Hand-over after the customer visit: robotic total station.

The customer makes survey instruments and sells them through regional dealers, whose benches do the repairs. They want a robotic total station: a motorised instrument on a tripod that measures both angles and the distance to a prism, finds the prism and follows it, so one surveyor can work alone. Volume is 1,000 a year. It is a premium product: accuracy comes before price.

Needs:
- Angles good to 2 seconds of arc. Both axes turn at 180 degrees a second, without end.
- Magnification of 30 times, focus from 1.5 m. Prism range 5,000 m; search from 20 to 300 m.
- Readable and usable with gloves from either face of the telescope.
- 6 hours on one charge. Their electronics group has fixed 14.4 V and an average draw of 11.8 W.
- IP65, from -30 to +50 °C.
- 8 kg with battery. It is carried by hand, so the handle must take 160 N, about twice the weight.
- It travels whole in their existing case: 470 mm high, 250 wide, 250 deep inside.

It must fit:
- a 5/8-11 tripod screw;
- the common three-foot levelling base, from which the instrument lifts off: feet 9.5 mm across, 120 degrees apart on a 64 mm circle. We supply the base too.

Dealers must reach the electronics without disturbing the axes or the optics.

The customer is an optical-instrument maker with a small machine shop. Tooling has to pay for itself at this volume, and only a few fitters can align optics, so that work must be done on a bench and stay done.

---

## What 2 seconds of arc asks for

Two seconds is 9.7 µrad, which sets the scale:

- On a code disc 80 mm across it is 40 mm × 9.7 µrad = 0.39 µm at the rim.
- Between pan bearings 26.5 mm apart it is 0.26 µm, so no play is allowed.
- At the levelling screws, on a radius of 60.6 mm, 0.02 mm of play would twist the instrument by 68 seconds.

The other load cases are a 160 N lift, starting and stopping at 180°/s, and 50 K of cooling from the workshop to -30 °C.

## Layout

| Choice | Taken | Rejected, and why |
|---|---|---|
| Telescope support | Two standards, tilt bearings 87 mm apart | One standard 36 mm thick leaves a span of about 30 mm: 1 µm of bearing error tilts the axis 7 seconds instead of 2.4 |
| Drives | Ring motors on the axes | A 120:1 worm turns at 3,600 rpm for 180°/s, and 0.02 mm of tooth play at 40 mm radius is 103 seconds of hunting |
| Displays | One on each face, 5.5 inch | A single one sends the surveyor round the tripod whenever the telescope changes face |
| Frame | One sand casting | A billet of 140 × 188 × 260 mm weighs about 18 kg, nearly all of it chips |

The telescope is 64 mm wide in a 68 mm gap. Its farthest corner sweeps 90 mm from the tilt axis; the floor is 94 mm below and the handle's grip 115 mm above, so it turns right over. The displays lean back 25 degrees.

## Pan axis

Two angular contact bearings, 30 × 42 × 7, stand back to back in one ground bore. In aluminium that seat would shrink on the bearings by 42 × 11e-6 × 50 = 0.023 mm in frost. The seat is therefore a steel liner, held in the aluminium sleeve by its flange alone, with 0.1 mm of play on the diameter below it. The inner spacer is 0.01 mm shorter than the outer, which sets the preload, estimated at 100 N.

The glass disc sits in elastic cement on a 420 steel hub, which expands nearly as glass does. Two opposed read heads cancel eccentricity; with one head, 0.01 mm off centre would read as 52 seconds.

## Tilt axis

Both 43 mm frame bores are finished in one set-up, and both trunnions enter one straight bore in the telescope body. A wave washer on the motor side presses the axis against the encoder side's shoulder, so the disc keeps its distance from the heads. These bearings sit in aluminium, which shrinks on them by 32 × 11e-6 × 50 = 0.018 mm in frost; no fit in aluminium lets the washer move its ring then and is also free of play in the warm, so steel seats, as on the pan axis, must be worked out before release.

## Torque

| | Pan | Tilt |
|---|---|---|
| Reach 180°/s in 0.5 s | 6.5 kg × (0.08 m)² × 6.3 = 0.26 N m | 2.1 kg × (0.06 m)² × 6.3 = 0.05 N m |
| Seals (allowance); on tilt also 1 mm of imbalance, 0.02 N m | 0.10 N m | 0.07 N m |
| Motor, steady / peak | 0.4 / 0.6 N m | 0.2 / 0.3 N m |
| Volts at speed and peak current | 2.5 + 4.5 = 7 | 1.3 + 7.1 = 8.4 |

There is no reducer. The pan bearings are rated at 3.8 kN and carry preload, about 64 N of weight and at most the 160 N lift. Neither axis has a brake: the servo holds it and yields to a hand.

## Levelling base

Three M6 × 0.5 screws give 5 mm each way. Each runs in a brass bush whose slit nose is closed until the play is gone. Its hardened ball is pressed into a vee with 41 N; peak pan torque puts only 0.6 / (3 × 0.0606) = 3.3 N on each foot.

Half a turn of a knob swings a ring onto ramps in the three feet, and a 100 N spring draws the instrument onto pads at about 36 mm radius. With friction of 0.15 they hold 0.15 × 164 N × 0.036 m = 0.89 N m, against 0.6.

## One objective for sight, distance and tracking

The lenses make f 255; with an f 8.5 eyepiece that is 30 times. Focusing from infinity to 1.5 m uses 8.9 of the 10 mm of travel. A facing ring behind the objective cell takes up the lenses' tolerance on focal length.

A small mirror prism on the front of a dichroic cube sends laser light out through the same objective. The cube lets the image pass and turns the echo up to the receivers, so sight and measurement share one line. The distance beam leaves parallel. The tracking beam leaves as a cone of 12 mrad each way: 0.24 m at 20 m, 3.6 m at 300 m. A surveyor walking at 1.5 m/s, 20 m away, needs only 4.3°/s.

## Pieces

| Family | Material | Process and what it asks |
|---|---|---|
| Frame | A356 | Sand cast; 4.5 mm walls, 1° draft; bores and seats machined |
| Pan spindle, liner, spacers | 42CrMo4 | Turned; journals and bearing seat ground |
| Trunnions | 303 stainless | Turned, ground |
| Disc hubs, foot screws | 420 stainless | Turned; balls hardened and ground |
| Base plate, upper plate, telescope body | 6061-T6 | Milled |
| Cone, objective cell, eyepiece holder | 6061-T6 | Turned, anodised |
| Foot bushes, focus nut, lens carrier | Brass C360 | Turned |
| Lock ring | 304 stainless | Laser cut |
| Covers, display cases, telescope caps | PC-ABS | Injection moulded; 2 to 2.5 mm walls, draft |
| Handle | PA6-GF30 | Moulded in two pieces, with slides for its windows |
| Keypads, trigger | Silicone | Moulded |
| Flat gaskets | Foam | Cut; 1 mm squeezed to 0.65 at covers and caps |

Moulds suit the shaped covers, provided that they pay for themselves at 1,000 a year, while round parts need no tooling of their own.

Motors, bearings, discs, read heads, slip rings, glass, lasers, receivers, screens, computer and battery are bought.

## Leads through turning axes

The pan winding turns with the alidade and its magnets stay on the spindle, so no motor current crosses that joint. Outside power and data pass a capsule slip ring in the hollow spindle. A second one, in a trunnion, serves the telescope.

## Assembly and service

1. Fit the compensator and the vial to the frame. Build the pan unit on the bench and bolt it into the frame from below; add the cone.
2. Align the optics in the telescope body on the bench.
3. Hold the telescope between the standards; insert trunnions and bearing housings, then motor and disc. Fit the power board, join the telescope's lead to its slip ring and close the upper cap.
4. Fit the other boards, displays, side covers, battery and handle. The levelling base is built by itself.

Six screws release each side cover; on the battery side two of them lie behind the door. The servo, radio and power boards lie behind, clear of bearings and optics.

The distance circuits lie under the telescope's upper cap on two boards, one ahead of the receiver stand and one behind it, joined by a lead. A single board would be trapped under the stand, which would have to be centred again after each repair. The front board lifts straight out; the rear one first slides 16 mm back, past the receiver. Their slots for the leads and the fibre are open toward the stand, so the fibre stays on the receiver.

## Check against the brief

| Target | Verdict |
|---|---|
| 2 seconds | To be tested on finished instruments |
| 180°/s, endless | Endless: met, with a slip ring in each axis. Speed: the torque suffices on paper; to be tested, above all with stiff grease in frost |
| 30 times; focus from 1.5 m | Met: 255 / 8.5; 0.5 mm or more of travel spare at each end |
| 5,000 m range; search 20 to 300 m | To be tested |
| Both faces, gloves | Displays and keys on both faces; glove use to be tested |
| 6 h | Just missed: 14.4 × 4.9 / 11.8 = 5.98 h when new, less in frost. The pack must hold at least 6 × 11.8 / 14.4 = 4.92 Ah, plus a reserve for frost to be measured at -30 °C, which adds mass and, as the pack already fills its bay, needs a deeper one |
| IP65, -30 to +50 °C | To be tested |
| 8 kg | Missed: estimated 0.6 + 1.7 + 4.4 + 2.1 = 8.8 kg. 0.8 kg, and whatever the larger pack and the tilt bearings' steel seats add, must come off, first from the frame's walls and the steel of the pan axis, as far as stiffness and sand casting allow; the buyer must be asked about any rest |
| 160 N on the handle | To be tested on the plastic grip; the screw necks see 80 N / 16.6 mm² = 4.8 MPa |
| Case 470 × 250 × 250 | Met as drawn: about 424 high with the feet fully up, about 226 wide and 224 deep; to be checked again with the deeper battery bay, for which 250 - 226 = 24 mm of width is left |
| 5/8-11 screw, three-foot base | Met in thread, foot size and circle; seating in other bases to be tested |
| Boards reached without disturbing axes or optics | Access met as drawn: the servo, radio and power boards lie clear, the display and knob boards come off with the bezels and the knob cover, the laser board lifts off round its laser block once the distance laser's lead to the front distance board is unplugged there and drawn back through the laser board's window, and both distance boards come out with the receiver stand in place. Whether the distance circuits fit on these two, with 15 + 16 = 31 cm² a side where a single board has 41, has still to be worked out |
| 1,000 a year | Processes suit it; not costed, so whether the moulds and the casting pattern pay for themselves has to be worked out before they are ordered |
| Optics aligned on a bench, and staying so | Bench: met as drawn, the telescope is aligned before it goes between the standards. Staying so: to be tested after transport and in heat and frost |

Weak spots, of which only the last is accepted:

- The mass is the price of steel in the axes, two displays and a battery for nearly six hours.
- The heat of the 5 V converter on a 50 °C day is still to be tested.
- The covers' screw holes narrow to 2.8 mm at the heads, which leaves only 0.3 mm of freedom; whether that covers the scatter of the mouldings is to be tested.
- With the power off, both axes swing freely.

## Too heavy, and short of six hours

The model that follows still has the 4.9 Ah pack and the full 8.8 kg. The pack, the seats of the tilt bearings and the layout of the distance circuits hold up its release; so does the mass, until it is down to 8 kg or the buyer has agreed to more.

design.py (build123d, millimetres) builds the pieces and their assembly, and ends with product, the parts list, where each made piece names the folder of its shop programs. Its other words: bodies: what moves as one, the first standing still; joins: how the copies of a body hold; joints: a tree, each at 0 in the pose drawn; stops: copies that meet at the end of a range; couples: gears, screws, belts and cables; followers: pushed along until they touch; springs: their two ends; cables: drawn only; order: each copy with the way it comes from, and how far; show: about six seconds of the product at work; pushed: stays until it is moved on; limbs: a latch, tab or flap that bends as part of its piece; yearly: how many are made in a year; spec: the ratings, loads, sizes and flows of such a product; drives: what moves each axis; tools: tool points with their payload. Part 1 of 5:

FILE: design.py
"""Robotic total station: tribrach, direct-drive pan and tilt axes, telescope, two displays and a handle."""

import functools
import math

from build123d import *


# ---------------------------------------------------------------- common
TILT_Z = 285  # tilt axis above the underside
DRAFT = 1  # moulds and sand
PLAY = 0.05  # running and slip fits
SEAT = 0.01  # off a shaft that a bearing or pilot slides onto
BOND = 0.04  # glue line, on the diameter
GRIP, MOULDED_GRIP = 0.04, 0.1  # press fits
LEAD_IN = 0.4
CLEAR = {2: 2.4, 2.5: 2.9, 3: 3.4, 4: 4.5, 6: 6.6}  # clearance holes
PITCH = {2: 0.4, 2.5: 0.45, 3: 0.5, 4: 0.7, 6: 1}
CAP_HEAD = {2: 3.8, 2.5: 4.5, 3: 5.5, 4: 7}  # ISO 4762
SUNK_HEAD = {3: 6.72, 4: 8.96}  # ISO 10642
BUTTON_HEAD = {2.5: (4.7, 1.4), 3: (5.7, 1.65)}  # ISO 7380: diameter, height
TAPPING_D, TAPPING_PILOT = 2.2, 1.7
BOARD_T, BOARD_HOLE = 1.6, {2: 2.3, 2.5: 2.7}
GASKET_T, GASKET_GAP = 1, 0.65  # closed-cell foam, free and squeezed
CORD, GLAND = 1.5, (1.2, 2)  # O-rings: cord; depth and width of the groove
UP = (Align.CENTER, Align.CENTER, Align.MIN)
SIDES = (1, -1)


def slope(angle):
    return math.tan(math.radians(angle))


def polar(radius, angle):
    return radius * math.cos(math.radians(angle)), radius * math.sin(math.radians(angle))


def circle_of(radius, count, start=0):
    return [polar(radius, start + k * 360 / count) for k in range(count)]


def level(z):
    return Plane.XY.offset(z)


def across(x):
    """The plane of (y, z) at x."""
    return Plane.YZ.offset(x)


def facing(y):
    """The plane of (x, z) at y; its normal points to -y."""
    return Plane.XZ.offset(-y)


def mirrored(half):
    """The corners of a symmetric outline from those of its right half."""
    return [*half, *((-p[0], *p[1:]) for p in reversed(half) if p[0])]


def oblong(u0, u1, v0, v1, radius=0):
    return [(u0, v0, radius), (u1, v0, radius), (u1, v1, radius), (u0, v1, radius)]


def square(u, v, size, radius=0):
    return oblong(u - size / 2, u + size / 2, v - size / 2, v + size / 2, radius)


def corners_of(points):
    """Each corner with the unit vectors toward its neighbours, and its radius."""
    spots = [Vector(p[0], p[1]) for p in points]
    for k, p in enumerate(points):
        yield spots[k], (spots[k - 1] - spots[k]).normalized(), (spots[(k + 1) % len(spots)] - spots[k]).normalized(), p[2] if len(p) > 2 else 0


def outline(points, plane=Plane.XY):
    """A face through corners (u, v). A third number rounds that corner or, if negative, chamfers it."""
    runs = []
    for at, back, on, radius in corners_of(points):
        half = math.radians(back.get_angle(on)) / 2
        leg = radius / math.tan(half) if radius > 0 else -radius
        middle = at + (back + on).normalized() * (radius / math.sin(half) - radius) if radius > 0 else None
        runs.append((at + back * leg, middle, at + on * leg))
    edges = []
    for (start, middle, end), following in zip(runs, runs[1:] + runs[:1]):
        if (end - start).length > 1e-6:
            edges.append(Edge.make_line(start, end) if middle is None else Edge.make_three_point_arc(start, middle, end))
        if (following[0] - end).length > 1e-6:
            edges.append(Edge.make_line(end, following[0]))
    return Face(Wire(edges)).moved(plane.location)


def inset(points, by):
    """The corners of an anticlockwise outline moved inward; outward if negative."""
    moved = []
    for at, back, on, radius in corners_of(points):
        first, second = Vector(back.Y, -back.X), Vector(-on.Y, on.X)
        to = at + (first + second) * (by / (1 + first.dot(second)))
        moved.append((to.X, to.Y, max(radius - math.copysign(1, on.cross(back).Z) * by, 0.3) if radius > 0 else radius))
    return moved


def prism(points, plane, length, draft=0):
    """An anticlockwise outline raised from its plane, narrowing by the draft."""
    with BuildPart() as raised:
        if draft:
            loft([outline(points, plane), outline(inset(points, abs(length) * slope(draft)), plane.offset(length))], ruled=True)
        else:
            extrude(outline(points, plane), length, dir=plane.z_dir)
    return raised.part


def peg(plane, spots, d, length, draft=0, mode=Mode.ADD):
    """Round bosses, or holes with mode SUBTRACT, from a plane; d is the diameter at the plane."""
    tip, start = d / 2 - abs(length) * slope(draft), plane if length > 0 else Plane(plane.origin, plane.x_dir, -plane.z_dir)
    places = [Plane(plane.from_local_coords(spot), start.x_dir, start.z_dir) for spot in spots]
    add([Solid.make_cone(d / 2, tip, abs(length), place) if draft else Solid.make_cylinder(d / 2, abs(length), place) for place in places], mode=mode)


def drill(plane, spots, d, depth, draft=0):
    peg(plane, spots, d, depth, draft, Mode.SUBTRACT)


def countersink(plane, spots, screw, way=-1):
    drill(plane, spots, SUNK_HEAD[screw], way * (SUNK_HEAD[screw] - CLEAR[screw]) / 2, 45)


def spun(profile):
    """A half section (radius, z) turned about z."""
    with BuildPart() as round_part:
        revolve(outline(profile, Plane.XZ), Axis.Z)
    return round_part.part


def relief(d, root, z0, z1):
    """The corners of a square groove in a shaft."""
    return [(d / 2, z0), (root / 2, z0), (root / 2, z1), (d / 2, z1)]


def gland(bore, at, play=SEAT):
    """The groove of an O-ring in a shaft that enters a bore."""
    depth, width = GLAND
    return relief(bore - 2 * play, bore - 2 * depth, at - width / 2, at + width / 2)


def band(corners, half):
    """A closed strip along an outline."""
    return outline(inset(corners, -half)) - outline(inset(corners, half))


def flat(face, thickness):
    with BuildPart() as sheet:
        extrude(face, thickness, dir=(0, 0, 1))
    return sheet.part


def ring(bore, outside, z0, z1, edge=0):
    return oblong(bore / 2, outside / 2, z0, z1, -edge) if bore else [(0, z0), (outside / 2, z0, -edge), (outside / 2, z1, -edge), (0, z1)]


# ---------------------------------------------------------------- tribrach
FOOT_SCREW_R = 60.6
FOOT_SCREWS = circle_of(FOOT_SCREW_R, 3, -90)
FOOT_RADIALS = [Pos(*spot) * Rot(0, 0, 120 * k - 90) for k, spot in enumerate(FOOT_SCREWS)]  # x points outward
LEVEL_TRAVEL = 5  # each way from the middle
FOOT_PITCH, FOOT_THREAD_Z = 0.5, 24
BASE_T, BASE_CORNER_R, BASE_CORNER_W, BASE_SIDE_R = 10, 73, 20, 55.5
TRIPOD_D, TRIPOD_PITCH = 15.875, 2.309  # tripod screw 5/8-11 UNC
DISC_D, DISC_T, DISC_HUB = 82, 5, 26
DISC_SCREWS, DISC_SCREW_Z, DISC_TAP_DEPTH = circle_of(30, 3, 90), 2.7, 3.4
SPINDLE_D, WHEEL_D, WHEEL_Z, SLEEVE_D, SLEEVE_TOP = 6, 36, (13, 25), 19.5, 41.5
# Each foot screw ends in a hardened and ground ball. A wave spring and a brass cup press it with 41 N into a hardened radial vee, where it leans 6 degrees and slides a little
BALL_R, BALL_Z, FOOT_SLOT = 4, 6, (7, 0.5)  # width; travel each way
BALL_SPRING, BALL_POCKET, LIP_Z = (11, 16, 2.7), 17.2, 8.5  # the spring's bore, outside and working height, of 5.4 free
BALL_SPRING_Z = LIP_Z - BALL_SPRING[2]
CUP_D, CUP_Z, CUP_CONE = (8.4, 10.6), (5, 8.2), 25  # bore and outside of the hat; the lip stops it after 0.3 of lift
PAD_L, PAD_W, PAD_Z, PAD_PLAY, VEE_FLOOR = 32, 12, (0.1, 4.5), 0.2, 1.7
VEE_HALF = VEE_FLOOR - BALL_Z + BALL_R * math.sqrt(2)  # at its floor; the flanks stand at 45 degrees
PAD_SCREWS, PAD_SINK, PAD_SEAT_Z, PAD_TAP_DEPTH = [(0, side * 11) for side in SIDES], 5, 1.7, 3.9
WHEEL_HUB_TOP, WHEEL_FLUTES = 23, (6, 5, 6.5)  # groups, flutes in a group, degrees between flutes
PLATE_Z, PLATE_R, LOBE_W = (36, 54.5), 51, 29.5
BUSH_D, BUSH_FLANGE, BUSH_Z = 10, 14, (30, 50.5)
# The nose of each bush is slit, and a screw in a collar closes it on the thread until the play is gone. A key reaches that screw through the wheel's sleeve
BUSH_NOSE, BUSH_SLIT = (9, 35.5), (0.8, 42)  # diameter and end; width and end
BUSH_COLLAR_D, TAKE_UP_Z, TAKE_UP_HOLE = 15, 33, 2.5
SLEEVE_ROOF = SLEEVE_TOP + LEVEL_TRAVEL
CLIP_Z, CLIP_GROOVE, CLIP_T = BUSH_Z[1] + LEVEL_TRAVEL, 4, 0.7
DUST_CAP_D, DUST_CAP_TOP = (14.5, 12), 64
DUST_CAP_SPIGOT, DUST_CAP_BORE, DUST_CAP_WALL = (12, 2.5), 9.8, 1.2
BUBBLE_AT, BUBBLE_D, BUBBLE_DEEP = (-24.5, -53), 15, 8
REGISTER_D, REGISTER_Z, CENTRE_BORE = 76, 50.5, 26
SEAT_RELIEF = (67, 0.5)  # leaves three outer pads between the feet, so that the seat grips at its rim
FEET, FOOT_D, FOOT_TIP_Z, FOOT_NECK = circle_of(32, 3, -90), 9.5, 25, 5  # Wild pattern tribrach
# Turned shut, the lock ring climbs a ramp in each foot against its spring, which then draws the cone down on its seat
LOCK_Z, LOCK_HUB, LOCK_R, LOCK_CAM_R, LOCK_SWING = (39.5, 44.5), 40, 26.5, 29.3, 14
LOCK_LIFT, LOCK_CEILING, FOOT_LAND, FOOT_RAMP, LOCK_SPRING = 0.25, LOCK_Z[1] + 0.3, 6.6, 0.5, (43.5, 51.6, 2.4, 0.6)  # spring: bore, outside, working height, sheet
LOCK_SPRING_SEAT, DRIVER_SLOT = 52, (2, 1.5)
LOCK_FORK = (5, 29, 36.5)  # half width, root of the slot, tip
LOCK_SCREWS, KEEPER_D, KEEPER_T = circle_of(17, 3, -90), 48, 1
LOCK_KNOB_Z, LOCK_SHAFT_D, LOCK_SHAFT_END, LOCK_THROW, LOCK_PIN = 43.5, 12, 37.5, 3.8, (2.5, 12)
LOCK_KNOB_D, LOCK_KNOB_Y, LOCK_WING, LOCK_GROOVE_Y, LOCK_GROOVE_D, LOCK_SEAL_Y = 18, (51.5, 54, 63), 7, 44.5, 8.6, 48.5
LOCK_LEAD_IN = (20, 1.5, 1)  # the knob's O-ring enters its bore by a cone: angle, length, radius of the blend
LOCK_PIN_HOLE = LOCK_PIN[0] - GRIP / 2
KNOB_PIN = (3, 16)  # passes through the knob's groove
KNOB_PIN_AT = ((LOCK_GROOVE_D + KNOB_PIN[0]) / 2 + 0.1, LOCK_GROOVE_Y)


def base_outline():
    ends = [[Vector(side * BASE_CORNER_W / 2, -BASE_CORNER_R).rotate(Axis.Z, turn) for side in (-1, 1)] for turn in (0, 120, 240)]
    with BuildSketch() as plan:
        with BuildLine():
            for k, (start, end) in enumerate(ends):
                Line(start, end)
                ThreePointArc(end, polar(BASE_SIDE_R, 120 * k - 30), ends[(k + 1) % 3][0])
        make_face()
    return plan.sketch.face()


def at_feet(spots):
    """Places (outward, across) beside each foot screw."""
    return [[tuple((foot * Pos(*spot)).position)[:2] for spot in spots] for foot in FOOT_RADIALS]


FOOT_SLOTS, PAD_POCKETS, PAD_TAPS = at_feet([(side * FOOT_SLOT[1], 0) for side in SIDES]), at_feet([(0, side * (PAD_L - PAD_W) / 2) for side in SIDES]), sum(at_feet(PAD_SCREWS), [])


def make_base_plate():
    with BuildPart() as plate:
        extrude(base_outline(), BASE_T)
        drill(level(BASE_T), [(0, 0)], DISC_D + 0.4, -DISC_T)
        drill(level(0), [(0, 0)], DISC_HUB + 0.2, BASE_T)
        drill(level(0), FOOT_SCREWS, BALL_POCKET, LIP_Z)
        with BuildSketch():
            with Locations(FOOT_RADIALS):
                SlotOverall(PAD_L + PAD_PLAY, PAD_W + PAD_PLAY, rotation=90)
        extrude(amount=PAD_Z[1], mode=Mode.SUBTRACT)
        drill(level(PAD_Z[1]), PAD_TAPS, 2.5, PAD_TAP_DEPTH)
        with BuildSketch():
            with Locations(FOOT_RADIALS):
                SlotCenterToCenter(2 * FOOT_SLOT[1], FOOT_SLOT[0])
        extrude(amount=BASE_T, mode=Mode.SUBTRACT)
        drill(level(0), DISC_SCREWS, CLEAR[2.5], BASE_T)
        drill(level(0), DISC_SCREWS, 5, DISC_SCREW_Z)
    return plate.part


TRIPOD_DISC = [(TRIPOD_D / 2, 0.3, -0.6), (DISC_HUB / 2, 0.3, -LEAD_IN), (DISC_HUB / 2, BASE_T - DISC_T), (DISC_D / 2, BASE_T - DISC_T, -LEAD_IN),
               (DISC_D / 2, BASE_T, -0.2), (TRIPOD_D / 2, BASE_T, -0.6)]


def make_tripod_disc():
    with BuildPart() as disc:
        add(spun(TRIPOD_DISC))
        drill(level(BASE_T - DISC_T), DISC_SCREWS, 2.5, DISC_TAP_DEPTH)
    return disc.part


def ball_end(r):
    """The section of a foot screw's ball, from its tip to the neck."""
    neck = math.acos(SPINDLE_D / 2 / r)
    return [(0, BALL_Z - r), (r, BALL_Z - r, r), (r, BALL_Z + r * math.tan(neck / 2), r), (SPINDLE_D / 2, BALL_Z + r * math.sin(neck))]


FOOT_SHANK = [(SPINDLE_D / 2, CLIP_Z), (CLIP_GROOVE / 2, CLIP_Z), (CLIP_GROOVE / 2, CLIP_Z + CLIP_T + PLAY), (2.6, CLIP_Z + CLIP_T + PLAY), (2.6, CLIP_Z + 1.7, -0.3), (0, CLIP_Z + 1.7)]
FOOT_SCREW = ball_end(BALL_R) + FOOT_SHANK
FOOT_BUSH = [(SPINDLE_D / 2, BUSH_Z[0], -0.3), (BUSH_NOSE[0] / 2, BUSH_Z[0], -0.3), (BUSH_NOSE[0] / 2, BUSH_NOSE[1]), (BUSH_D / 2, BUSH_NOSE[1]), (BUSH_D / 2, SLEEVE_ROOF - 2), (BUSH_FLANGE / 2, SLEEVE_ROOF - 2),
             (BUSH_FLANGE / 2, SLEEVE_ROOF), (BUSH_D / 2 + GRIP / 2, SLEEVE_ROOF), (BUSH_D / 2 + GRIP / 2, BUSH_Z[1], -0.3), (SPINDLE_D / 2, BUSH_Z[1], -0.3)]
BUSH_COLLAR = ring(BUSH_NOSE[0] + PLAY, BUSH_COLLAR_D, 2 * TAKE_UP_Z - BUSH_NOSE[1], BUSH_NOSE[1], 0.2)
FOOT_WHEEL = [(SPINDLE_D / 2, WHEEL_Z[0], -0.3), (WHEEL_D / 2, WHEEL_Z[0], -0.4), (WHEEL_D / 2, WHEEL_Z[1], -0.4), (SLEEVE_D / 2 + 1, WHEEL_Z[1]), (SLEEVE_D / 2 + 1, WHEEL_Z[1] + 0.8, -0.3),
              (SLEEVE_D / 2, WHEEL_Z[1] + 0.8), (SLEEVE_D / 2, SLEEVE_TOP, -0.3), (8, SLEEVE_TOP), (8, WHEEL_HUB_TOP), (SPINDLE_D / 2, WHEEL_HUB_TOP)]
WHEEL_FLUTE_D, WHEEL_SCREW_Z, WHEEL_SCALLOP_D = 2.5, 18, 16
WHEEL_SCALLOPS = circle_of((WHEEL_D + WHEEL_SCALLOP_D) / 2 - 1, WHEEL_FLUTES[0])
WHEEL_FLUTE_SPOTS = [polar(WHEEL_D / 2 + 0.85, 30 + 360 * g / WHEEL_FLUTES[0] + (k - WHEEL_FLUTES[1] // 2) * WHEEL_FLUTES[2]) for g in range(WHEEL_FLUTES[0]) for k in range(WHEEL_FLUTES[1])]
DUST_CAP = [(DUST_CAP_BORE / 2, PLATE_Z[1] - DUST_CAP_SPIGOT[1] + 0.3), (DUST_CAP_SPIGOT[0] / 2 + GRIP / 2, PLATE_Z[1] - DUST_CAP_SPIGOT[1] + 0.3, -0.3), (DUST_CAP_SPIGOT[0] / 2 + GRIP / 2, PLATE_Z[1]),
            (DUST_CAP_D[0] / 2, PLATE_Z[1]), (DUST_CAP_D[1] / 2, DUST_CAP_TOP, 1.2), (0, DUST_CAP_TOP), (0, DUST_CAP_TOP - DUST_CAP_WALL), (DUST_CAP_BORE / 2, DUST_CAP_TOP - DUST_CAP_WALL)]
LOCATING_FOOT = [(0, FOOT_TIP_Z), (FOOT_D / 2 - 0.8, FOOT_TIP_Z, -0.5), (FOOT_D / 2, FOOT_TIP_Z + 9), (FOOT_D / 2, LOCK_Z[0] - FOOT_RAMP), (FOOT_LAND / 2, LOCK_Z[0]), (FOOT_NECK / 2, LOCK_Z[0]),
                 (FOOT_NECK / 2, LOCK_CEILING), (FOOT_D / 2, LOCK_CEILING), (FOOT_D / 2, REGISTER_Z), (2.2, REGISTER_Z), (2.2, REGISTER_Z + 2), (3, REGISTER_Z + 2), (3, REGISTER_Z + 9, -0.7), (0, REGISTER_Z + 9)]


def cup_seat(z):
    """The radius of the cone that touches the ball."""
    return BALL_R / math.cos(math.radians(CUP_CONE)) - (z - BALL_Z) * slope(CUP_CONE)


BALL_CUP = [(CUP_D[0] / 2, CUP_Z[0]), (BALL_SPRING[1] / 2, CUP_Z[0]), (BALL_SPRING[1] / 2, BALL_SPRING_Z), (CUP_D[1] / 2, BALL_SPRING_Z), (CUP_D[1] / 2, CUP_Z[1], -0.3),
            (cup_seat(CUP_Z[1]), CUP_Z[1]), (CUP_D[0] / 2, BALL_Z + (cup_seat(BALL_Z) - CUP_D[0] / 2) / slope(CUP_CONE))]


def make_ball_cup():
    return spun(BALL_CUP)


def pad_outline():
    with BuildSketch() as plan:
        SlotOverall(PAD_L, PAD_W, rotation=90)
    return plan.sketch.face()


def make_thrust_pad():
    bottom, top = PAD_Z
    with BuildPart() as pad:
        extrude(pad_outline().moved(Pos(0, 0, bottom)), top - bottom, dir=(0, 0, 1))
        add(prism(mirrored([(VEE_HALF, VEE_FLOOR), (VEE_HALF + top, VEE_FLOOR + top)]), across(-PAD_W), 2 * PAD_W), mode=Mode.SUBTRACT)
        drill(level(0), PAD_SCREWS, CLEAR[2.5], top)
        drill(level(0), PAD_SCREWS, PAD_SINK, PAD_SEAT_Z)
    return pad.part


def make_foot_screw():
    return spun(FOOT_SCREW)


def make_foot_bush():
    width, end = BUSH_SLIT
    with BuildPart() as bush:
        add(spun(FOOT_BUSH))
        add(prism(oblong(-BUSH_D, BUSH_D, -width / 2, width / 2), level(end), BUSH_Z[0] - end), mode=Mode.SUBTRACT)
    return bush.part


def make_bush_collar():
    with BuildPart() as collar:
        add(spun(BUSH_COLLAR))
        drill(facing(0), [(0, TAKE_UP_Z)], 3, BUSH_COLLAR_D)
    return collar.part


def make_dust_cap():
    return spun(DUST_CAP)


def make_locating_foot():
    with BuildPart() as foot:
        add(spun(LOCATING_FOOT))
        add(prism(oblong(-FOOT_D, FOOT_D, -DRIVER_SLOT[0] / 2, DRIVER_SLOT[0] / 2), level(FOOT_TIP_Z), DRIVER_SLOT[1]), mode=Mode.SUBTRACT)
    return foot.part


def make_foot_wheel():
    with BuildPart() as wheel:
        add(spun(FOOT_WHEEL))
        drill(level(WHEEL_Z[0]), WHEEL_FLUTE_SPOTS, WHEEL_FLUTE_D, WHEEL_Z[1] - WHEEL_Z[0])
        drill(level(WHEEL_Z[0]), WHEEL_SCALLOPS, WHEEL_SCALLOP_D, WHEEL_Z[1] - WHEEL_Z[0])
        drill(across(0), [(0, WHEEL_SCREW_Z)], 3, WHEEL_D / 2)  # set screw
        drill(across(WHEEL_D / 2), [(0, WHEEL_SCREW_Z)], CLEAR[3], -8)
        drill(across(0), [(0, TAKE_UP_Z)], TAKE_UP_HOLE, SLEEVE_D)
    return wheel.part


def upper_plate_outline():
    tip, half = FOOT_SCREW_R + 13, LOBE_W / 2
    lobe = [(-half, -40), (-half, -tip, 14), (half, -tip, 14), (half, -40)]
    with BuildSketch() as plan:
        Circle(PLATE_R)
        add([outline(lobe).rotate(Axis.Z, turn) for turn in (120, 240)])
        add(outline([(-30, -25), (-39, -63, 14), (half, -tip - 3, 14), (half, -40)]))  # the front lobe also carries the level
        fillet([v for v in plan.vertices() if abs(math.hypot(v.X, v.Y) - PLATE_R) < 0.01 and v.X < PLATE_R - 0.01], 10)
    return plan.sketch.face()


LOCK_AXIS = Plane((0, 0, LOCK_KNOB_Z), (-1, 0, 0), (0, 1, 0)).location
LOCK_BORE = [(0, LOCK_SHAFT_END - 1), (LOCK_SHAFT_D / 2, LOCK_SHAFT_END - 1), (LOCK_SHAFT_D / 2, PLATE_R - LOCK_LEAD_IN[1], LOCK_LEAD_IN[2]),
             (LOCK_SHAFT_D / 2 + LOCK_LEAD_IN[1] * slope(LOCK_LEAD_IN[0]), PLATE_R), (0, PLATE_R)]


def make_upper_plate():
    bottom, top = PLATE_Z
    with BuildPart() as plate:
        extrude(upper_plate_outline().moved(Pos(0, 0, bottom)), top - bottom, dir=(0, 0, 1))
        drill(level(top), [(0, 0)], REGISTER_D, REGISTER_Z - top)
        drill(level(REGISTER_Z), [(0, 0)], SEAT_RELIEF[0], -SEAT_RELIEF[1])
        drill(level(bottom), [(0, 0)], REGISTER_D, LOCK_CEILING - bottom)
        drill(level(LOCK_Z[1]), [(0, 0)], LOCK_SPRING_SEAT, LOCK_SPRING[2])
        peg(level(LOCK_Z[0] - LOCK_LIFT), [(0, 0)], LOCK_HUB - 0.3, LOCK_Z[1] + LOCK_SPRING[2] - LOCK_Z[0] + LOCK_LIFT)
        drill(level(bottom), [(0, 0)], CENTRE_BORE, top - bottom)
        drill(level(bottom), FEET, FOOT_D + 0.3, top - bottom)
        drill(level(bottom), LOCK_SCREWS, 3, top - bottom)
        drill(level(bottom), FOOT_SCREWS, SLEEVE_D + 0.5, SLEEVE_ROOF - bottom)
        drill(level(bottom), FOOT_SCREWS, BUSH_D, top - bottom)
        drill(level(SLEEVE_ROOF), FOOT_SCREWS, BUSH_D + 0.6, 0.3, 45)
        drill(level(top), FOOT_SCREWS, DUST_CAP_SPIGOT[0], -DUST_CAP_SPIGOT[1])
        drill(level(top), [BUBBLE_AT], BUBBLE_D, -BUBBLE_DEEP)
        add(spun(LOCK_BORE).moved(LOCK_AXIS), mode=Mode.SUBTRACT)
        drill(level(bottom), [KNOB_PIN_AT], KNOB_PIN[0], top - bottom)
    return plate.part


def lock_ring_outline():
    half, root, tip = LOCK_FORK
    with BuildSketch() as plan:
        Circle(LOCK_CAM_R)
        for turn in (-90, 30, 150):  # the feet pass these bays when the ring is turned open
            with Locations(polar(32, turn + LOCK_SWING)):
                Circle(32 - LOCK_R, mode=Mode.SUBTRACT)
        add(outline(oblong(-half, half, LOCK_R, tip, 1)).rotate(Axis.Z, LOCK_SWING / 2))
        add(outline(mirrored([(LOCK_PIN[0] / 2 + 0.1, root, 0.5), (LOCK_PIN[0] / 2 + 1.4, tip + 1)])).rotate(Axis.Z, LOCK_SWING / 2), mode=Mode.SUBTRACT)
        Circle(LOCK_HUB / 2, mode=Mode.SUBTRACT)
    return plan.sketch.face()


def make_lock_ring():
    with BuildPart() as lock:
        extrude(lock_ring_outline(), LOCK_Z[1] - LOCK_Z[0], dir=(0, 0, 1))
    return lock.part


def make_lock_keeper():
    with BuildPart() as keeper:
        add(spun(ring(CENTRE_BORE, KEEPER_D, 0, KEEPER_T)))
        drill(level(0), LOCK_SCREWS, CLEAR[3], KEEPER_T)
    return keeper.part


LOCK_KNOB = [(0, LOCK_SHAFT_END), ((LOCK_SHAFT_D - PLAY) / 2, LOCK_SHAFT_END, -0.2), *relief(LOCK_SHAFT_D - PLAY, LOCK_GROOVE_D, LOCK_GROOVE_Y - 1.6, LOCK_GROOVE_Y + 1.6),
             *gland(LOCK_SHAFT_D, LOCK_SEAL_Y, PLAY / 2), ((LOCK_SHAFT_D - PLAY) / 2, LOCK_KNOB_Y[0]), (LOCK_KNOB_D / 2, LOCK_KNOB_Y[0]),
             (LOCK_KNOB_D / 2, LOCK_KNOB_Y[2], -1), (0, LOCK_KNOB_Y[2])]


def make_lock_knob():
    with BuildPart() as knob:
        add(spun(LOCK_KNOB))
        add([prism(oblong(-10, 10, side * LOCK_WING / 2, side * 10), level(LOCK_KNOB_Y[1]), 10) for side in SIDES], mode=Mode.SUBTRACT)
        drill(level(LOCK_SHAFT_END), [(LOCK_THROW, 0)], LOCK_PIN_HOLE, 4.5)
    return knob.part


# ---------------------------------------------------------------- alidade frame
FRAME_Z, FRAME_X, FRAME_WALL = (86, 344), 70, 4.5
FRAME_SIDE = [(39.5, FRAME_Z[0] + 0.7), (43.5, 145, 900), (43.5, 240, 300), (31, FRAME_Z[1])]  # half depth, height, radius
BULGE = [(41, 232), (49.5, 297, 12), (31, 321)]  # room for the read heads beside the tilt axis
BULGE_X, BULGE_Y, BULGE_FADE, BULGE_EDGE = (38, 50, 73, 93), 34, 16.5, 3  # toward the telescope it is cut back to this half depth
WELL_X, WELL_Z, WELL_EDGE = 34, 191, 5
SKIRT_D, SKIRT_Z = 123, (84, 105)
DISPLAY_AT, DISPLAY_LEAN, DISPLAY_T = (92, 146.2), 25, 18  # middle of its face: distance from the pan axis, height
WEDGE_X, WEDGE_Z, WEDGE_EDGE = 60, (99, 193), 2.5
WEDGE_SCREWS, WEDGE_WAY, WEDGE_WAY_D = [(u, v) for u in (-45, 45) for v in (-30, 34)], (-20, 5), 14
ANTENNA_AT, ANTENNA_BOSS, ANTENNA_HOLE = (-62, -36), 14, 42
COVER_SCREWS = [(side * y, z) for y, z in ((32.5, 100), (37, 215), (24.5, 333)) for side in SIDES]
LUG_D, LUG_X = 8.5, 58
TILT_BORE, TILT_PAD_D, TILT_PAD_X, TILT_SCREWS, TILT_TAP_DEPTH = 43, 67, 44, circle_of(25.3, 4, 45), 7
PAN_BORE, PAN_RECESS, PAN_FACE_Z, PAN_SCREWS = 100, 117, 95, circle_of(54, 6, 0)
POSTS, POST_X = [(side * 26, z) for z in (203, 238) for side in SIDES], 46  # power and radio boards
SERVO_LUGS, SERVO_X = [(side * 31, z) for z in (116, 190) for side in SIDES], 64
THUMB_X, THUMB_THREAD = 57, 6
THUMB_HOLE_Z, THUMB_BOSS_Z = 335, 329.5  # blind, to keep rain out when the handle is off
# The compensator is drawn against three coil springs of 22 N, which stand in its pockets, and the vial against a stack of disc springs; their screws set them true to the pan axis
SPRING_STACK, STACK_H = (4.2, 8), 2.6  # bore and outside; working height, of 3.6 free
SENSOR_SCREWS, SENSOR_PAD_Z, SENSOR_SINK = [(-16, -13), (16, -13), (-16, 18)], 185, 0.5
SENSOR_TOP, SENSOR_T, SENSOR_POCKET = SENSOR_PAD_Z - STACK_H, 10, (7.8, 5)  # the pockets' diameter and depth
SENSOR_SPRING, SENSOR_SPRING_Z = (7.5, 0.9, 3.5, 11.5), SENSOR_TOP - SENSOR_POCKET[1]  # outside, wire, coils, free length
VIAL_Y, VIAL_BED, VIAL_STRIP = 35.5, (32, 31, 3.5), 1  # bed: half width, front, depth
CAPSTAN_AT, VIAL_FOOT_AT, VIAL_TAP_DEPTH = (-27, 0), (27, 0), 5.5
VIAL_SEAT = Plane((0, VIAL_Y, WELL_Z - VIAL_BED[2] - VIAL_Y * slope(DRAFT)), (1, 0, 0), (0, slope(DRAFT), 1))
STYLUS_AT, HOLDER_X, HOLDER_Y, HOLDER_SCREWS = (84, 95), 53, 67, [(-40, 73), (40, 73)]


def display_plane(side=1, depth=0):
    """The face of the front (1) or rear (-1) display, or a plane at some depth behind it."""
    out, up = polar(1, DISPLAY_LEAN)
    return Plane((0, -side * DISPLAY_AT[0], DISPLAY_AT[1]), (side, 0, 0), (0, -side * out, up)).offset(-depth)


def wedge_y(z):
    seat = display_plane(-1, DISPLAY_T).origin
    return seat.Y - (z - seat.Z) * slope(DISPLAY_LEAN)


def side_corners(narrow=0, low=0):
    """The alidade's outline from the side, narrowed and lowered for draft and walls."""
    (y0, z0), *middle, (y1, z1) = FRAME_SIDE
    return mirrored([(0, FRAME_Z[0] + low), (y0 - narrow + low * 0.07, z0 + low), *((y - narrow, z, r) for y, z, r in middle), (y1 - narrow + low * 0.12, z1 - low)])


def bulge_corners(narrow=0, wall=0):
    return inset(mirrored([(p[0] - narrow, *p[1:]) for p in BULGE]), wall)


def well(wall=0):
    corners = oblong(-WELL_X - wall, WELL_X + wall, WELL_Z - wall, FRAME_Z[1] + 20, 3 + wall)
    with BuildPart() as gap:
        for side in SIDES:
            add(prism(corners, facing(0), side * 70, -DRAFT))
    return gap.part


def wedges(wall=0):
    """The two sloping seats of the displays."""
    low, high, back = WEDGE_Z[0] + wall, WEDGE_Z[1] - wall, wall / math.cos(math.radians(DISPLAY_LEAN))
    with BuildPart() as seats:
        add(prism([(0, low - 1.7), (wedge_y(low) - back, low), (wedge_y(high) - back, high), (0, high + 0.9)], across(-70), 140))
        add(prism(mirrored([(WEDGE_X - wall + 0.8, 0), (WEDGE_X - wall - 1, 100)]), level(80), 130), mode=Mode.INTERSECT)
        fillet([e for e in seats.edges() if e.center().Y > 1], WEDGE_EDGE)
        mirror(about=Plane.XZ)
    return seats.part


def vial_bed(wall=0):
    half, front, deep = VIAL_BED
    return prism(oblong(-half - wall, half + wall, WELL_Z - deep - wall - front * slope(DRAFT), WELL_Z + 8, 1 + wall), facing(front - wall), -32, -DRAFT)


def frame_bulges(wall=0, reach=FRAME_X):
    plan = [(BULGE_X[0], -BULGE_Y), (BULGE_X[1], -BULGE[1][0]), (100, -BULGE[1][0] - 20), (100, BULGE[1][0] + 20), (BULGE_X[1], BULGE[1][0]), (BULGE_X[0], BULGE_Y)]
    with BuildPart() as bulges:
        add(prism(bulge_corners(0, wall), across(0), reach))
        add(prism(inset(plan, wall), level(0), FRAME_Z[1]), mode=Mode.INTERSECT)
        if not wall:
            fillet([e for e in bulges.edges() if BULGE_X[0] + 1 < e.center().X < BULGE_X[1] and abs(e.center().Y) > BULGE_Y + 2], BULGE_EDGE)
        mirror(about=Plane.YZ)
    return bulges.part


@functools.cache
def frame_skin():
    x, y = ANTENNA_AT
    with BuildPart() as skin:
        add(prism(side_corners(), across(-FRAME_X), 2 * FRAME_X))
        add(well(), mode=Mode.SUBTRACT)
        fillet([e for e in skin.edges() if abs(abs(e.center().X) - WELL_X) < 1 and abs(e.center().Y) > 25 and 270 < e.center().Z < 330], WELL_EDGE)
        add(frame_bulges())
        add(wedges() - well())
        add(vial_bed(), mode=Mode.SUBTRACT)
        peg(level(SKIRT_Z[0]), [(0, 0)], SKIRT_D, SKIRT_Z[1] - SKIRT_Z[0])
        half = ANTENNA_BOSS / 2
        add(prism([(x - half, y - half, half - 0.3), (x + half, y - half, half - 0.3), (x + half + 0.4, y + 9), (x - half - 0.4, y + 9)], level(FRAME_Z[1]), -46))
    return skin.part


@functools.cache
def frame_room(reach=FRAME_X + 1):
    """The hollow of the frame with its lugs and pads standing in it"""
    with BuildPart() as room:
        add(prism(side_corners(FRAME_WALL, FRAME_WALL), across(-reach), 2 * reach))
        add(frame_bulges(FRAME_WALL, reach))
        add(wedges(FRAME_WALL))
        add(well(FRAME_WALL), mode=Mode.SUBTRACT)
        add(vial_bed(FRAME_WALL), mode=Mode.SUBTRACT)
        drill(VIAL_SEAT, [CAPSTAN_AT, VIAL_FOOT_AT], 9, -10)
        drill(level(SKIRT_Z[0]), [(0, 0)], SKIRT_D - 1, SKIRT_Z[1] - SKIRT_Z[0])
        for side in SIDES:
            drill(across(side * WELL_X), [(0, TILT_Z)], TILT_PAD_D - 3, side * (TILT_PAD_X - WELL_X))
            drill(across(side * WELL_X), POSTS, LUG_D, side * (POST_X - WELL_X))
            drill(level(FRAME_Z[1]), [(side * THUMB_X, 0)], 13, THUMB_BOSS_Z - FRAME_Z[1])
            drill(display_plane(side, DISPLAY_T), WEDGE_SCREWS, 10, -8)
            for lugs, x0, x1 in [(COVER_SCREWS, LUG_X, reach)] + [(SERVO_LUGS, LUG_X - 2, SERVO_X)] * (side < 0):
                add([prism(oblong(y - math.copysign(LUG_D / 2, y), y + math.copysign(16, y), z - LUG_D / 2, z + LUG_D / 2, 4), across(side * x0), side * (x1 - x0)) for y, z in lugs], mode=Mode.SUBTRACT)
        drill(level(WELL_Z), SENSOR_SCREWS, 11, SENSOR_PAD_Z - WELL_Z)
    return room.part


def make_frame():
    with BuildPart() as frame:
        add(frame_skin())
        add(frame_room(), mode=Mode.SUBTRACT)
        drill(level(SKIRT_Z[0]), [(0, 0)], PAN_RECESS, PAN_FACE_Z - SKIRT_Z[0])
        drill(level(SKIRT_Z[0]), [(0, 0)], PAN_BORE, SKIRT_Z[1] - SKIRT_Z[0])
        drill(level(PAN_FACE_Z), [(0, 0)], PAN_BORE + 1, 0.5, 45)
        drill(level(PAN_FACE_Z), PAN_SCREWS, 4, SKIRT_Z[1] - PAN_FACE_Z)
        for side in SIDES:
            drill(across(side * 30), [(0, TILT_Z)], TILT_BORE, side * 20)
            drill(across(side * TILT_PAD_X), [(0, TILT_Z)], TILT_PAD_D, side * (FRAME_X - TILT_PAD_X))
            drill(across(side * TILT_PAD_X), [(0, TILT_Z)], TILT_BORE + 1, -side * 0.5, 45)
            drill(across(side * TILT_PAD_X), [(y, z + TILT_Z) for y, z in TILT_SCREWS], 3, -side * TILT_TAP_DEPTH)
            drill(across(side * FRAME_X), COVER_SCREWS, 2.5, -side * 7)
            drill(across(side * POST_X), POSTS, 2.5, -side * 7)
            drill(level(FRAME_Z[1]), [(side * THUMB_X, 0)], THUMB_THREAD, THUMB_HOLE_Z - FRAME_Z[1])
            drill(display_plane(side, DISPLAY_T), WEDGE_SCREWS, 3, -8)
            drill(display_plane(side, DISPLAY_T), [WEDGE_WAY], WEDGE_WAY_D, -8)
            add(prism(oblong(-70, 70, side * (HOLDER_Y - 2), side * 100), level(WEDGE_Z[0]), -5), mode=Mode.SUBTRACT)  # seat of the stylus holder
            drill(level(WEDGE_Z[0]), [(x, side * y) for x, y in HOLDER_SCREWS], 3, 6)
        drill(across(-SERVO_X), SERVO_LUGS, 2.5, 9)
        drill(level(FRAME_Z[1]), [ANTENNA_AT], 5, -ANTENNA_HOLE)
        drill(level(FRAME_Z[1]), [ANTENNA_AT], 6, -9)
        drill(level(WELL_Z), SENSOR_SCREWS, CLEAR[4], -7)
        drill(level(WELL_Z), SENSOR_SCREWS, SUNK_HEAD[4] + 2 * SENSOR_SINK, -3, 45)
        drill(VIAL_SEAT, [CAPSTAN_AT], 4, -VIAL_TAP_DEPTH)
        drill(VIAL_SEAT, [VIAL_FOOT_AT], 2.5, -VIAL_TAP_DEPTH)
    return frame.part


def coil(spring, length):
    outer, wire = spring[:2]
    return spun(ring(outer - 2 * wire, outer, 0, length))


def make_compensator_spring():
    return coil(SENSOR_SPRING, SENSOR_PAD_Z - SENSOR_SPRING_Z)


# ---------------------------------------------------------------- side covers, built on +x
COVER_X, COVER_WALL, COVER_LEAN, COVER_EDGE, PANEL_EDGE = FRAME_X + GASKET_GAP, 2.5, 4, 1.2, 1.5
COVER_LAND = [(97.5, 80), (101.3, 155, 900), (101.3, 245, 900), (99.5, 350)]  # x and height beside the raised panel
COVER_CROWN = [(85, 80), (101.5, 98), (107.3, 190, 1000), (100.7, 329), (90.5, 350)]
COVER_FACET = [(93.5, 29.4, 344), (100, 20, 329), (100.5, 41, 240)]
PANEL_FOOT = (96, [(23, 97, 17), (34.5, 160, 250), (35, 235, 500), (21.5, 340)])
PANEL_TOP = (108, [(18, 121, 15), (28.5, 165, 150), (29, 235, 400), (15.5, 340)])
COVER_SEAT_X, COVER_BOSS, COVER_SINK = 90.5, 8, 5.2
COVER_TUBE, COVER_STOP = 7.4, 4.8  # the tube presses the gasket; its stop passes through and bears on the frame
BADGE = mirrored([(20, 306, 3), (18.7, 318.5, 3)])
JOG_Z, JOG_D, JOG_X, JOG_RIBS = (140, 196), 39, (106.5, 119.3), 36
ENCODER_SEAT_X, JOG_PAD_X = 102, 106
JOG_RING, JOG_RING_SEAT = (7, 1), (9.6, 0.75)  # an O-ring round each encoder's bush
TRIGGER_AT, TRIGGER_SIZE, TRIGGER_X, TRIGGER_DASH = (-22, 168), (11, 20), 108, (2, 8, 0.5)
KNOB_BOARD_X, KNOB_BOARD_SCREWS = ENCODER_SEAT_X - 6.5, [(-22, 150), (-22, 186), (16, 168)]
DOOR_X, DOOR_Z, DOOR_GAP, DOOR_WALL, DOOR_CORNER = 85, (97, 209), 0.25, 2, (2, 24)  # corner: radius, from how far off the middle
DOOR_TOP, DOOR_PIVOT, DOOR_SWING = DOOR_Z[1] - 0.6, (97.5, 0, DOOR_Z[0] + DOOR_GAP), 13  # the wider gap at the top lets it swing on its foot
BAY_X, BAY_HALF, BAY_Z, BATTERY_T = 56, 32, (109, 191), 40
BAY_KEY = (14, 2, 3, 24)  # a rib that lets the battery in one way only: place, width, height, length
TETHER, TETHER_AT, TETHER_X, TETHER_Y = (5, 0.6), (0, 102.3), 91.5, (-3.5, 28)  # the strap on which the open door hangs lies folded below the seal
DOOR_TABS, TAB_W, CATCH_DEEP, CATCH_PLAY = (-16, 16), 10, 2.6, 0.1
DOOR_SEAL, DOOR_SEAL_W, DOOR_SEAL_T, DOOR_RIB = oblong(-34, 34, 106.5, 192.5, 5), 3.1, 1.5, (DOOR_X + 0.95, 1.2)  # the door's rib: its edge, its width

PATCH, PATCHES = oblong(-12, 12, -3.5, 3.5, 1), [*((y, DOOR_Z[0] - 0.3) for y in DOOR_TABS), (0, DOOR_Z[1] + 0.3)]  # close the catches from behind
LATCH_W, LATCH_TRAVEL, LATCH_X, LATCH_Z = 20, 2.6, (95.6, 97.8, 101.6, 103.6), (196, 205.3, 208.5, 210.7)  # legs; foot, web, web's top, tip
LATCH_NOSE = (93.9, 207.9)  # tip and underside of a ramp of 33 degrees
LATCH_WING, LATCH_TOE = (1.6, 206.2), (4, 2)  # wings guide it close under the ramp: width, top; the toe stops it: half width, height
LATCH_SPRING_X, LATCH_SHELF, LATCH_SPRING = (LATCH_X[1] + LATCH_X[2]) / 2, LATCH_Z[0] - LATCH_TRAVEL, (3.4, 0.35, 10, 15)  # outside, wire, coils, free length
LATCH_ARROW = mirrored([(0, 207.6), (1.3, 209.9)])
LATCH_PEG = (2.3, 8.8)  # stands in the spring for three quarters of its length
FINGER_TOP, FINGER_X = 221, 102
LATCH_POSTS = [(side * 16.5, 201.5) for side in SIDES]
CONTACT_Z, CONTACT_SIZE = 178, (22, 10)


def profile_along_y(points, wall):
    """All that lies inside a cover's outline from the front."""
    return prism(inset([(40, points[0][1]), *points, (40, points[-1][1])], wall), facing(60), 120)


@functools.cache
def cover_skin(wall=0):
    start, end = COVER_X - bool(wall), 110
    rows = [side_corners(wall + (x - COVER_X) * slope(COVER_LEAN), wall + (x - COVER_X) * slope(DRAFT)) for x in (start, end)]
    with BuildPart() as skin:
        loft([outline(row, across(x)) for row, x in zip(rows, (start, end))], ruled=True)
        add(profile_along_y(COVER_LAND, wall), mode=Mode.INTERSECT)
        for side in SIDES:
            a, b, c = (Vector(x, side * y, z) for x, y, z in COVER_FACET)
            split(bisect_by=Plane(a, z_dir=(b - a).cross(c - a) * side).offset(-wall), keep=Keep.BOTTOM)
        loft([outline(inset(mirrored(half), wall * 0.7), across(x - wall)) for x, half in (PANEL_FOOT, PANEL_TOP)], ruled=True)
        loft([outline(bulge_corners(narrow, wall), across(x)) for narrow, x in ((0, start), (0.15, BULGE_X[2] - wall / 2), (BULGE_FADE, BULGE_X[3] - wall / 2))], ruled=True)
        add(profile_along_y(COVER_CROWN, wall), mode=Mode.INTERSECT)
        if not wall:
            fillet([e for e in skin.edges() if all(abs(v.X - BULGE_X[2]) < 0.01 for v in e.vertices())], BULGE_EDGE)
            fillet([e for e in skin.edges() if e.center().X > 94 and abs(e.center().Y) > (38 if e.center().Z < 280 else 34) and abs((e % 0.5).Z) > 0.6], COVER_EDGE)
            crown = [f for f in skin.faces() if f.center().X > 102 and f.normal_at().X > 0.95]
            fillet([e for f in crown for e in f.edges() if abs(e.center().Y) > 1 or e.center().Z < 110], PANEL_EDGE)
    return skin.part


def cover_room(seats):
    """The hollow of a cover, with the screw bosses standing in it."""
    with BuildPart() as room:
        add(cover_skin(COVER_WALL))
        for (y, z), seat in zip(COVER_SCREWS, seats):
            drill(across(110), [(y, z)], COVER_BOSS + 1.4, seat - 2 - 110, DRAFT)
            drill(across(seat), [(y, z)], COVER_TUBE, COVER_X - 1 - seat, 0.5)
            add(prism(oblong(*sorted((y, y + math.copysign(12, y))), z - 1.1, z + 1.1), across(100), COVER_X - 101, 0.5), mode=Mode.SUBTRACT)  # tie to the wall
    return room.part


def cover_marks(seats):
    """Screw holes, the field of the name plate and the mark of the tilt axis."""
    with BuildPart() as marks:
        for spot, seat in zip(COVER_SCREWS, seats):
            peg(across(seat), [spot], COVER_SINK - 0.3, 110 - seat, -0.6)
            peg(across(seat), [spot], CLEAR[2.5] - 0.1, COVER_X - 1 - seat, -0.5)
        add(prism(BADGE, across(101), 3))
        add(prism(oblong(-10, 10, TILT_Z - 0.4, TILT_Z + 0.4), across(102.4), 2))
        peg(across(102.4), [(0, TILT_Z)], 3, 2)
    return marks.part


KNOB_SEATS = [COVER_SEAT_X] * 6
BATTERY_SEATS = [COVER_SEAT_X - 9] * 2 + [COVER_SEAT_X] * 4


def trigger_corners(grow=0):
    (y, z), (w, h) = TRIGGER_AT, TRIGGER_SIZE
    return inset(oblong(y - w / 2, y + w / 2, z - h / 2, z + h / 2, w / 2 - 0.1), -grow)


def make_knob_cover():
    jogs = [(0, z) for z in JOG_Z]
    with BuildPart() as cover:
        add(cover_skin())
        peg(across(JOG_PAD_X), jogs, JOG_D - 2, -3, -15)
        with BuildPart(mode=Mode.SUBTRACT):
            add(cover_room(KNOB_SEATS))
            peg(across(ENCODER_SEAT_X), jogs, 18, -6, -DRAFT)
            drill(across(ENCODER_SEAT_X), jogs, 14, 4)
            drill(across(KNOB_BOARD_X), KNOB_BOARD_SCREWS, 4.6, 9, -DRAFT)
            add(prism(trigger_corners(3.2), across(ENCODER_SEAT_X - 2.5), 7, -DRAFT), mode=Mode.SUBTRACT)  # rim round the trigger
            add(prism(trigger_corners(1.9), across(ENCODER_SEAT_X), -3))
        peg(across(COVER_X), COVER_SCREWS, COVER_STOP, -GASKET_GAP)
        add(cover_marks(KNOB_SEATS), mode=Mode.SUBTRACT)
        drill(across(ENCODER_SEAT_X - 1), jogs, 7.2, 6)
        drill(across(ENCODER_SEAT_X), jogs, *JOG_RING_SEAT)
        drill(across(JOG_PAD_X), jogs, JOG_D - 6, -1.5)
        drill(across(KNOB_BOARD_X), KNOB_BOARD_SCREWS, TAPPING_PILOT, 6.5)
        add(prism(trigger_corners(0.2), across(ENCODER_SEAT_X - 1), 8, -DRAFT), mode=Mode.SUBTRACT)
    return cover.part


def door_zone(grow=0):
    return prism(oblong(-60, 60, DOOR_Z[0] - grow, DOOR_Z[1] + grow), across(DOOR_X - grow), 30, -DRAFT)


def door_corners(low, high):
    """What the rounding of the seam takes from the four corners of an opening between two heights."""
    radius, start = DOOR_CORNER
    with BuildPart() as corners:
        for side in SIDES:
            add(prism(oblong(DOOR_X - 1, DOOR_X + radius, low - 1, high + 1), facing(side * start), -side * 40))
            add(prism(oblong(DOOR_X, DOOR_X + 4 * radius, low, high, radius), facing(side * start), -side * 40), mode=Mode.SUBTRACT)
    return corners.part


def bay_key(grow=0):
    y, width, height, length = BAY_KEY
    return prism(inset(oblong(y - width / 2, y + width / 2, BAY_Z[0] - 1, BAY_Z[0] + height), -grow), across(BAY_X - 1), length + 1 + grow, 0.5)


def bay(grow=0):
    return prism(inset(oblong(-BAY_HALF, BAY_HALF, *BAY_Z, 5), 0.6 - grow), across(BAY_X - grow), DOOR_X - BAY_X + 1, -DRAFT)


def finger_hollow(grow=0):
    half = LATCH_W / 2 + 0.5
    return prism(inset([(-half, DOOR_Z[1] - 2), (half, DOOR_Z[1] - 2), (half, FINGER_TOP - 1, 4), (-half, FINGER_TOP - 1, 4)], -grow), across(FINGER_X - grow), 10, -8)


CATCHES = [*((oblong(y - TAB_W / 2 - 0.3, y + TAB_W / 2 + 0.3, DOOR_Z[0] - CATCH_DEEP, DOOR_Z[0] + 2), DOOR_X + 2) for y in DOOR_TABS),
           (oblong(-LATCH_W / 2 - 0.3, LATCH_W / 2 + 0.3, DOOR_Z[1] - 0.6, DOOR_Z[1] + CATCH_DEEP - 0.2), LATCH_X[1])]


def catch_windows():
    """Behind the ledges: room for the door's tabs and for the latch's tongue"""
    with BuildPart() as windows:
        add([prism(corners, across(x + CATCH_PLAY), DOOR_X - DOOR_WALL - 3 - x, -DRAFT) for corners, x in CATCHES])
    return windows.part


def contact_window():
    return prism(oblong(-CONTACT_SIZE[0] / 2, CONTACT_SIZE[0] / 2, CONTACT_Z - CONTACT_SIZE[1] / 2, CONTACT_Z + CONTACT_SIZE[1] / 2), across(BAY_X - 3), 4)


def battery_cover_body():
    with BuildPart() as cover:
        add(cover_skin())
        with BuildPart(mode=Mode.SUBTRACT):
            add(cover_room(BATTERY_SEATS))
            add([door_zone(DOOR_WALL), finger_hollow(DOOR_WALL)], mode=Mode.SUBTRACT)
            add([prism(inset(corners, -1.3), across(DOOR_X - DOOR_WALL), 25, -0.5) for corners, _ in CATCHES], mode=Mode.SUBTRACT)
            drill(across(DOOR_X), [TETHER_AT], 4.8, -5.5, DRAFT)
        add(bay(DOOR_WALL))
        peg(across(COVER_X), COVER_SCREWS, COVER_STOP, -GASKET_GAP)
    return cover.part


def make_battery_cover():
    with BuildPart() as cover:
        add(battery_cover_body())
        for cut in (door_zone() - door_corners(*DOOR_Z), bay() - bay_key(), finger_hollow(), catch_windows(), contact_window(), cover_marks(BATTERY_SEATS)):
            add(cut, mode=Mode.SUBTRACT)
        drill(across(DOOR_X), [TETHER_AT], TAPPING_PILOT, -4.5)
    return cover.part


def door_room():
    with BuildPart() as room:
        add(cover_skin(DOOR_WALL + 0.2))
        add(prism(oblong(-60, 60, DOOR_Z[0] + DOOR_GAP + DOOR_WALL, DOOR_TOP - DOOR_WALL), across(DOOR_X - 1), 30, DRAFT), mode=Mode.INTERSECT)
    return room.part


def latch_pocket():
    half, (wing, top) = LATCH_W / 2 + 0.15, LATCH_WING
    with BuildPart() as pocket:
        add(prism(oblong(-half, half, LATCH_SHELF, DOOR_Z[1] + 4), across(LATCH_X[3] + 0.1), -20, -0.5))
        add(prism(oblong(-half - wing, half + wing, LATCH_SHELF, top + 0.1), across(LATCH_X[1] + PLAY), -4, -0.5))
    return pocket.part


def latch_notch():
    half = LATCH_W / 2 + 0.3
    return prism(oblong(-half, half, LATCH_Z[1] - LATCH_TRAVEL - 0.2, DOOR_Z[1] + 5), across(LATCH_X[0] - 0.1), 15, -0.5)


def make_battery_door():
    half, shelf, guide, (edge, rib) = LATCH_W / 2 + LATCH_WING[0] + 0.15, LATCH_SHELF, LATCH_X[0] - 0.1, DOOR_RIB
    with BuildPart() as door:
        add(cover_skin())
        add(prism(oblong(-60, 60, DOOR_Z[0] + DOOR_GAP, DOOR_TOP), across(DOOR_X), 30, DRAFT), mode=Mode.INTERSECT)
        with BuildPart(mode=Mode.SUBTRACT):
            add(door_room())
            add(prism(oblong(-half - 1.4, half + 1.4, shelf - 1.2, DOOR_Z[1]), across(guide), 10, -0.5), mode=Mode.SUBTRACT)  # guide of the latch
            drill(across(guide), LATCH_POSTS, 4.6, 10, -DRAFT)
            drill(across(TETHER_X), [TETHER_AT], 4.6, 8, -DRAFT)
            add(prism(inset(DOOR_SEAL, -rib / 2), across(edge), 22, -0.5) - prism(inset(DOOR_SEAL, rib / 2), across(edge), 22, 0.5), mode=Mode.SUBTRACT)
            add([prism(oblong(y - 0.6, y + 0.6, 125, 185), across(BAY_X + BATTERY_T + 0.2), 10, -0.5) for y in DOOR_TABS], mode=Mode.SUBTRACT)  # ribs that keep the battery in
        add(latch_pocket(), mode=Mode.SUBTRACT)
        add(latch_notch(), mode=Mode.SUBTRACT)
        add(door_corners(DOOR_Z[0] + DOOR_GAP, DOOR_TOP), mode=Mode.SUBTRACT)
        drill(across(guide), LATCH_POSTS, TAPPING_PILOT, 6.5)
        drill(across(TETHER_X), [TETHER_AT], TAPPING_PILOT, 4.5)
        add([prism(oblong(y - TAB_W / 2, y + TAB_W / 2, DOOR_Z[0] - 2.2, DOOR_Z[0] + 1.5), across(DOOR_X), 2) for y in DOOR_TABS])
    return door.part


def make_latch():
    (x0, x1, x2, x3), (foot, web, top, tip), (nose, chin) = LATCH_X, LATCH_Z, LATCH_NOSE
    section = [(x0, foot), (x1, foot), (x1, web), (x2, web), (x2, foot), (x3, foot), (x3, web), (106, web), (106, tip + 1), (FINGER_X + 0.8, tip + 1),
               (FINGER_X + 0.8, top), (x1, top), (x1, tip), (x1 - 0.5, tip), (nose, top), (nose, chin), (x0, chin)]
    with BuildPart() as latch:
        for side in SIDES:
            add(prism(section, facing(0), side * LATCH_W / 2, 0.5))
            add(prism(oblong(x0, x1, foot, LATCH_WING[1]), facing(0), side * (LATCH_W / 2 + LATCH_WING[0]), 0.5))
            add(prism(oblong(x0 - 1.3, x0 + 1, foot, foot + LATCH_TOE[1]), facing(0), side * LATCH_TOE[0], 0.5))
        add(prism(LATCH_ARROW, across(105.9), 0.4))
        with Locations((LATCH_SPRING_X, 0, web)):
            add(spun([(0, -LATCH_PEG[1]), (LATCH_PEG[0] / 2, -LATCH_PEG[1], -LEAD_IN), (LATCH_PEG[0] / 2, 1), (0, 1)]))
    return latch.part


def make_latch_spring():
    return coil(LATCH_SPRING, LATCH_Z[1] - LATCH_SHELF)


def make_latch_keeper():
    half, notch, stop = LATCH_POSTS[0][0] + 4, LATCH_TOE[0] + 0.3, LATCH_Z[0] + LATCH_TOE[1]
    with BuildPart() as keeper:
        add(prism(mirrored([(notch, stop, 0.2), (notch, LATCH_SHELF), (half, LATCH_SHELF, 1), (half, LATCH_NOSE[1] - LATCH_TRAVEL - 0.3, 1)]), level(0), KEEPER_T))
        drill(level(0), LATCH_POSTS, CLEAR[2], KEEPER_T)
    return keeper.part


def make_door_gasket():
    return flat(band(DOOR_SEAL, DOOR_SEAL_W / 2), DOOR_SEAL_T)


def make_cover_gasket():
    tab = COVER_STOP / 2 + 3.3
    with BuildSketch() as plan:
        add([outline(side_corners(0.4, 0.4)), outline(bulge_corners(0, 0.4))])
        with BuildSketch(mode=Mode.SUBTRACT):
            add([outline(side_corners(FRAME_WALL, FRAME_WALL)), outline(bulge_corners(0, FRAME_WALL))])
            add([outline(oblong(*sorted((y - math.copysign(tab, y), y + math.copysign(16, y))), z - tab, z + tab, tab - 0.5)) for y, z in COVER_SCREWS], mode=Mode.SUBTRACT)
        with Locations(*COVER_SCREWS):
            Circle(COVER_STOP / 2 + 0.1, mode=Mode.SUBTRACT)
    return flat(plan.sketch.face(), GASKET_T)


JOG_H = JOG_X[1] - JOG_X[0]
JOG_DISH, JOG_DOME = 2, (10, 1.4)  # the ribbed face falls toward the middle, where a dome stands: radius, height


def jog_room():
    return spun([(0, -1), (JOG_D / 2 - 2, -1), (JOG_D / 2 - 2.5, JOG_H - 2.6, 1), (JOG_DOME[0], JOG_H - JOG_DISH - 2.2), (0, JOG_H - 2.4)])


def make_jog_knob():
    radius, tip, (middle, dome), floor = JOG_D / 2, ENCODER_SEAT_X + 15 - JOG_X[0], JOG_DOME, JOG_H - JOG_DISH
    with BuildPart() as knob:
        add(spun([(0, 0), (radius, 0), (radius - 0.4, JOG_H, 0.5), (radius - 1.8, JOG_H), (middle, floor), (middle / 2, floor + dome, 33), (0, floor + dome)]))
        dish = Plane((0, middle, floor - 0.8), (1, 0, 0), (0, -JOG_DISH, radius - middle))
        grooves = [prism([(-0.25, 0.3), (0.25, 0.3), (0.4, radius - middle + 1), (-0.4, radius - middle + 1)], dish, 1.5, -14),
                   prism([(0, radius - 0.1), (0.9, radius + 0.8), (-0.9, radius + 0.8)], level(1.5), JOG_H, -4)]
        with PolarLocations(0, JOG_RIBS):
            add(grooves[0] + grooves[1], mode=Mode.SUBTRACT)
        with BuildPart(mode=Mode.SUBTRACT):
            add(jog_room())
            drill(level(3.2), [(0, 0)], 9.4, JOG_H, -DRAFT)
        drill(level(3.2), [(0, 0)], 6.3, 1.5, DRAFT)
        with BuildSketch(level(3.2)):  # seat of the encoder's 6 mm shaft, 4.5 across its flat
            Circle(3 - MOULDED_GRIP / 2)
            with Locations((0, 1.5)):
                Rectangle(6, 3, align=(Align.CENTER, Align.MIN), mode=Mode.SUBTRACT)
        extrude(amount=tip - 3.2, mode=Mode.SUBTRACT)
    return knob.part
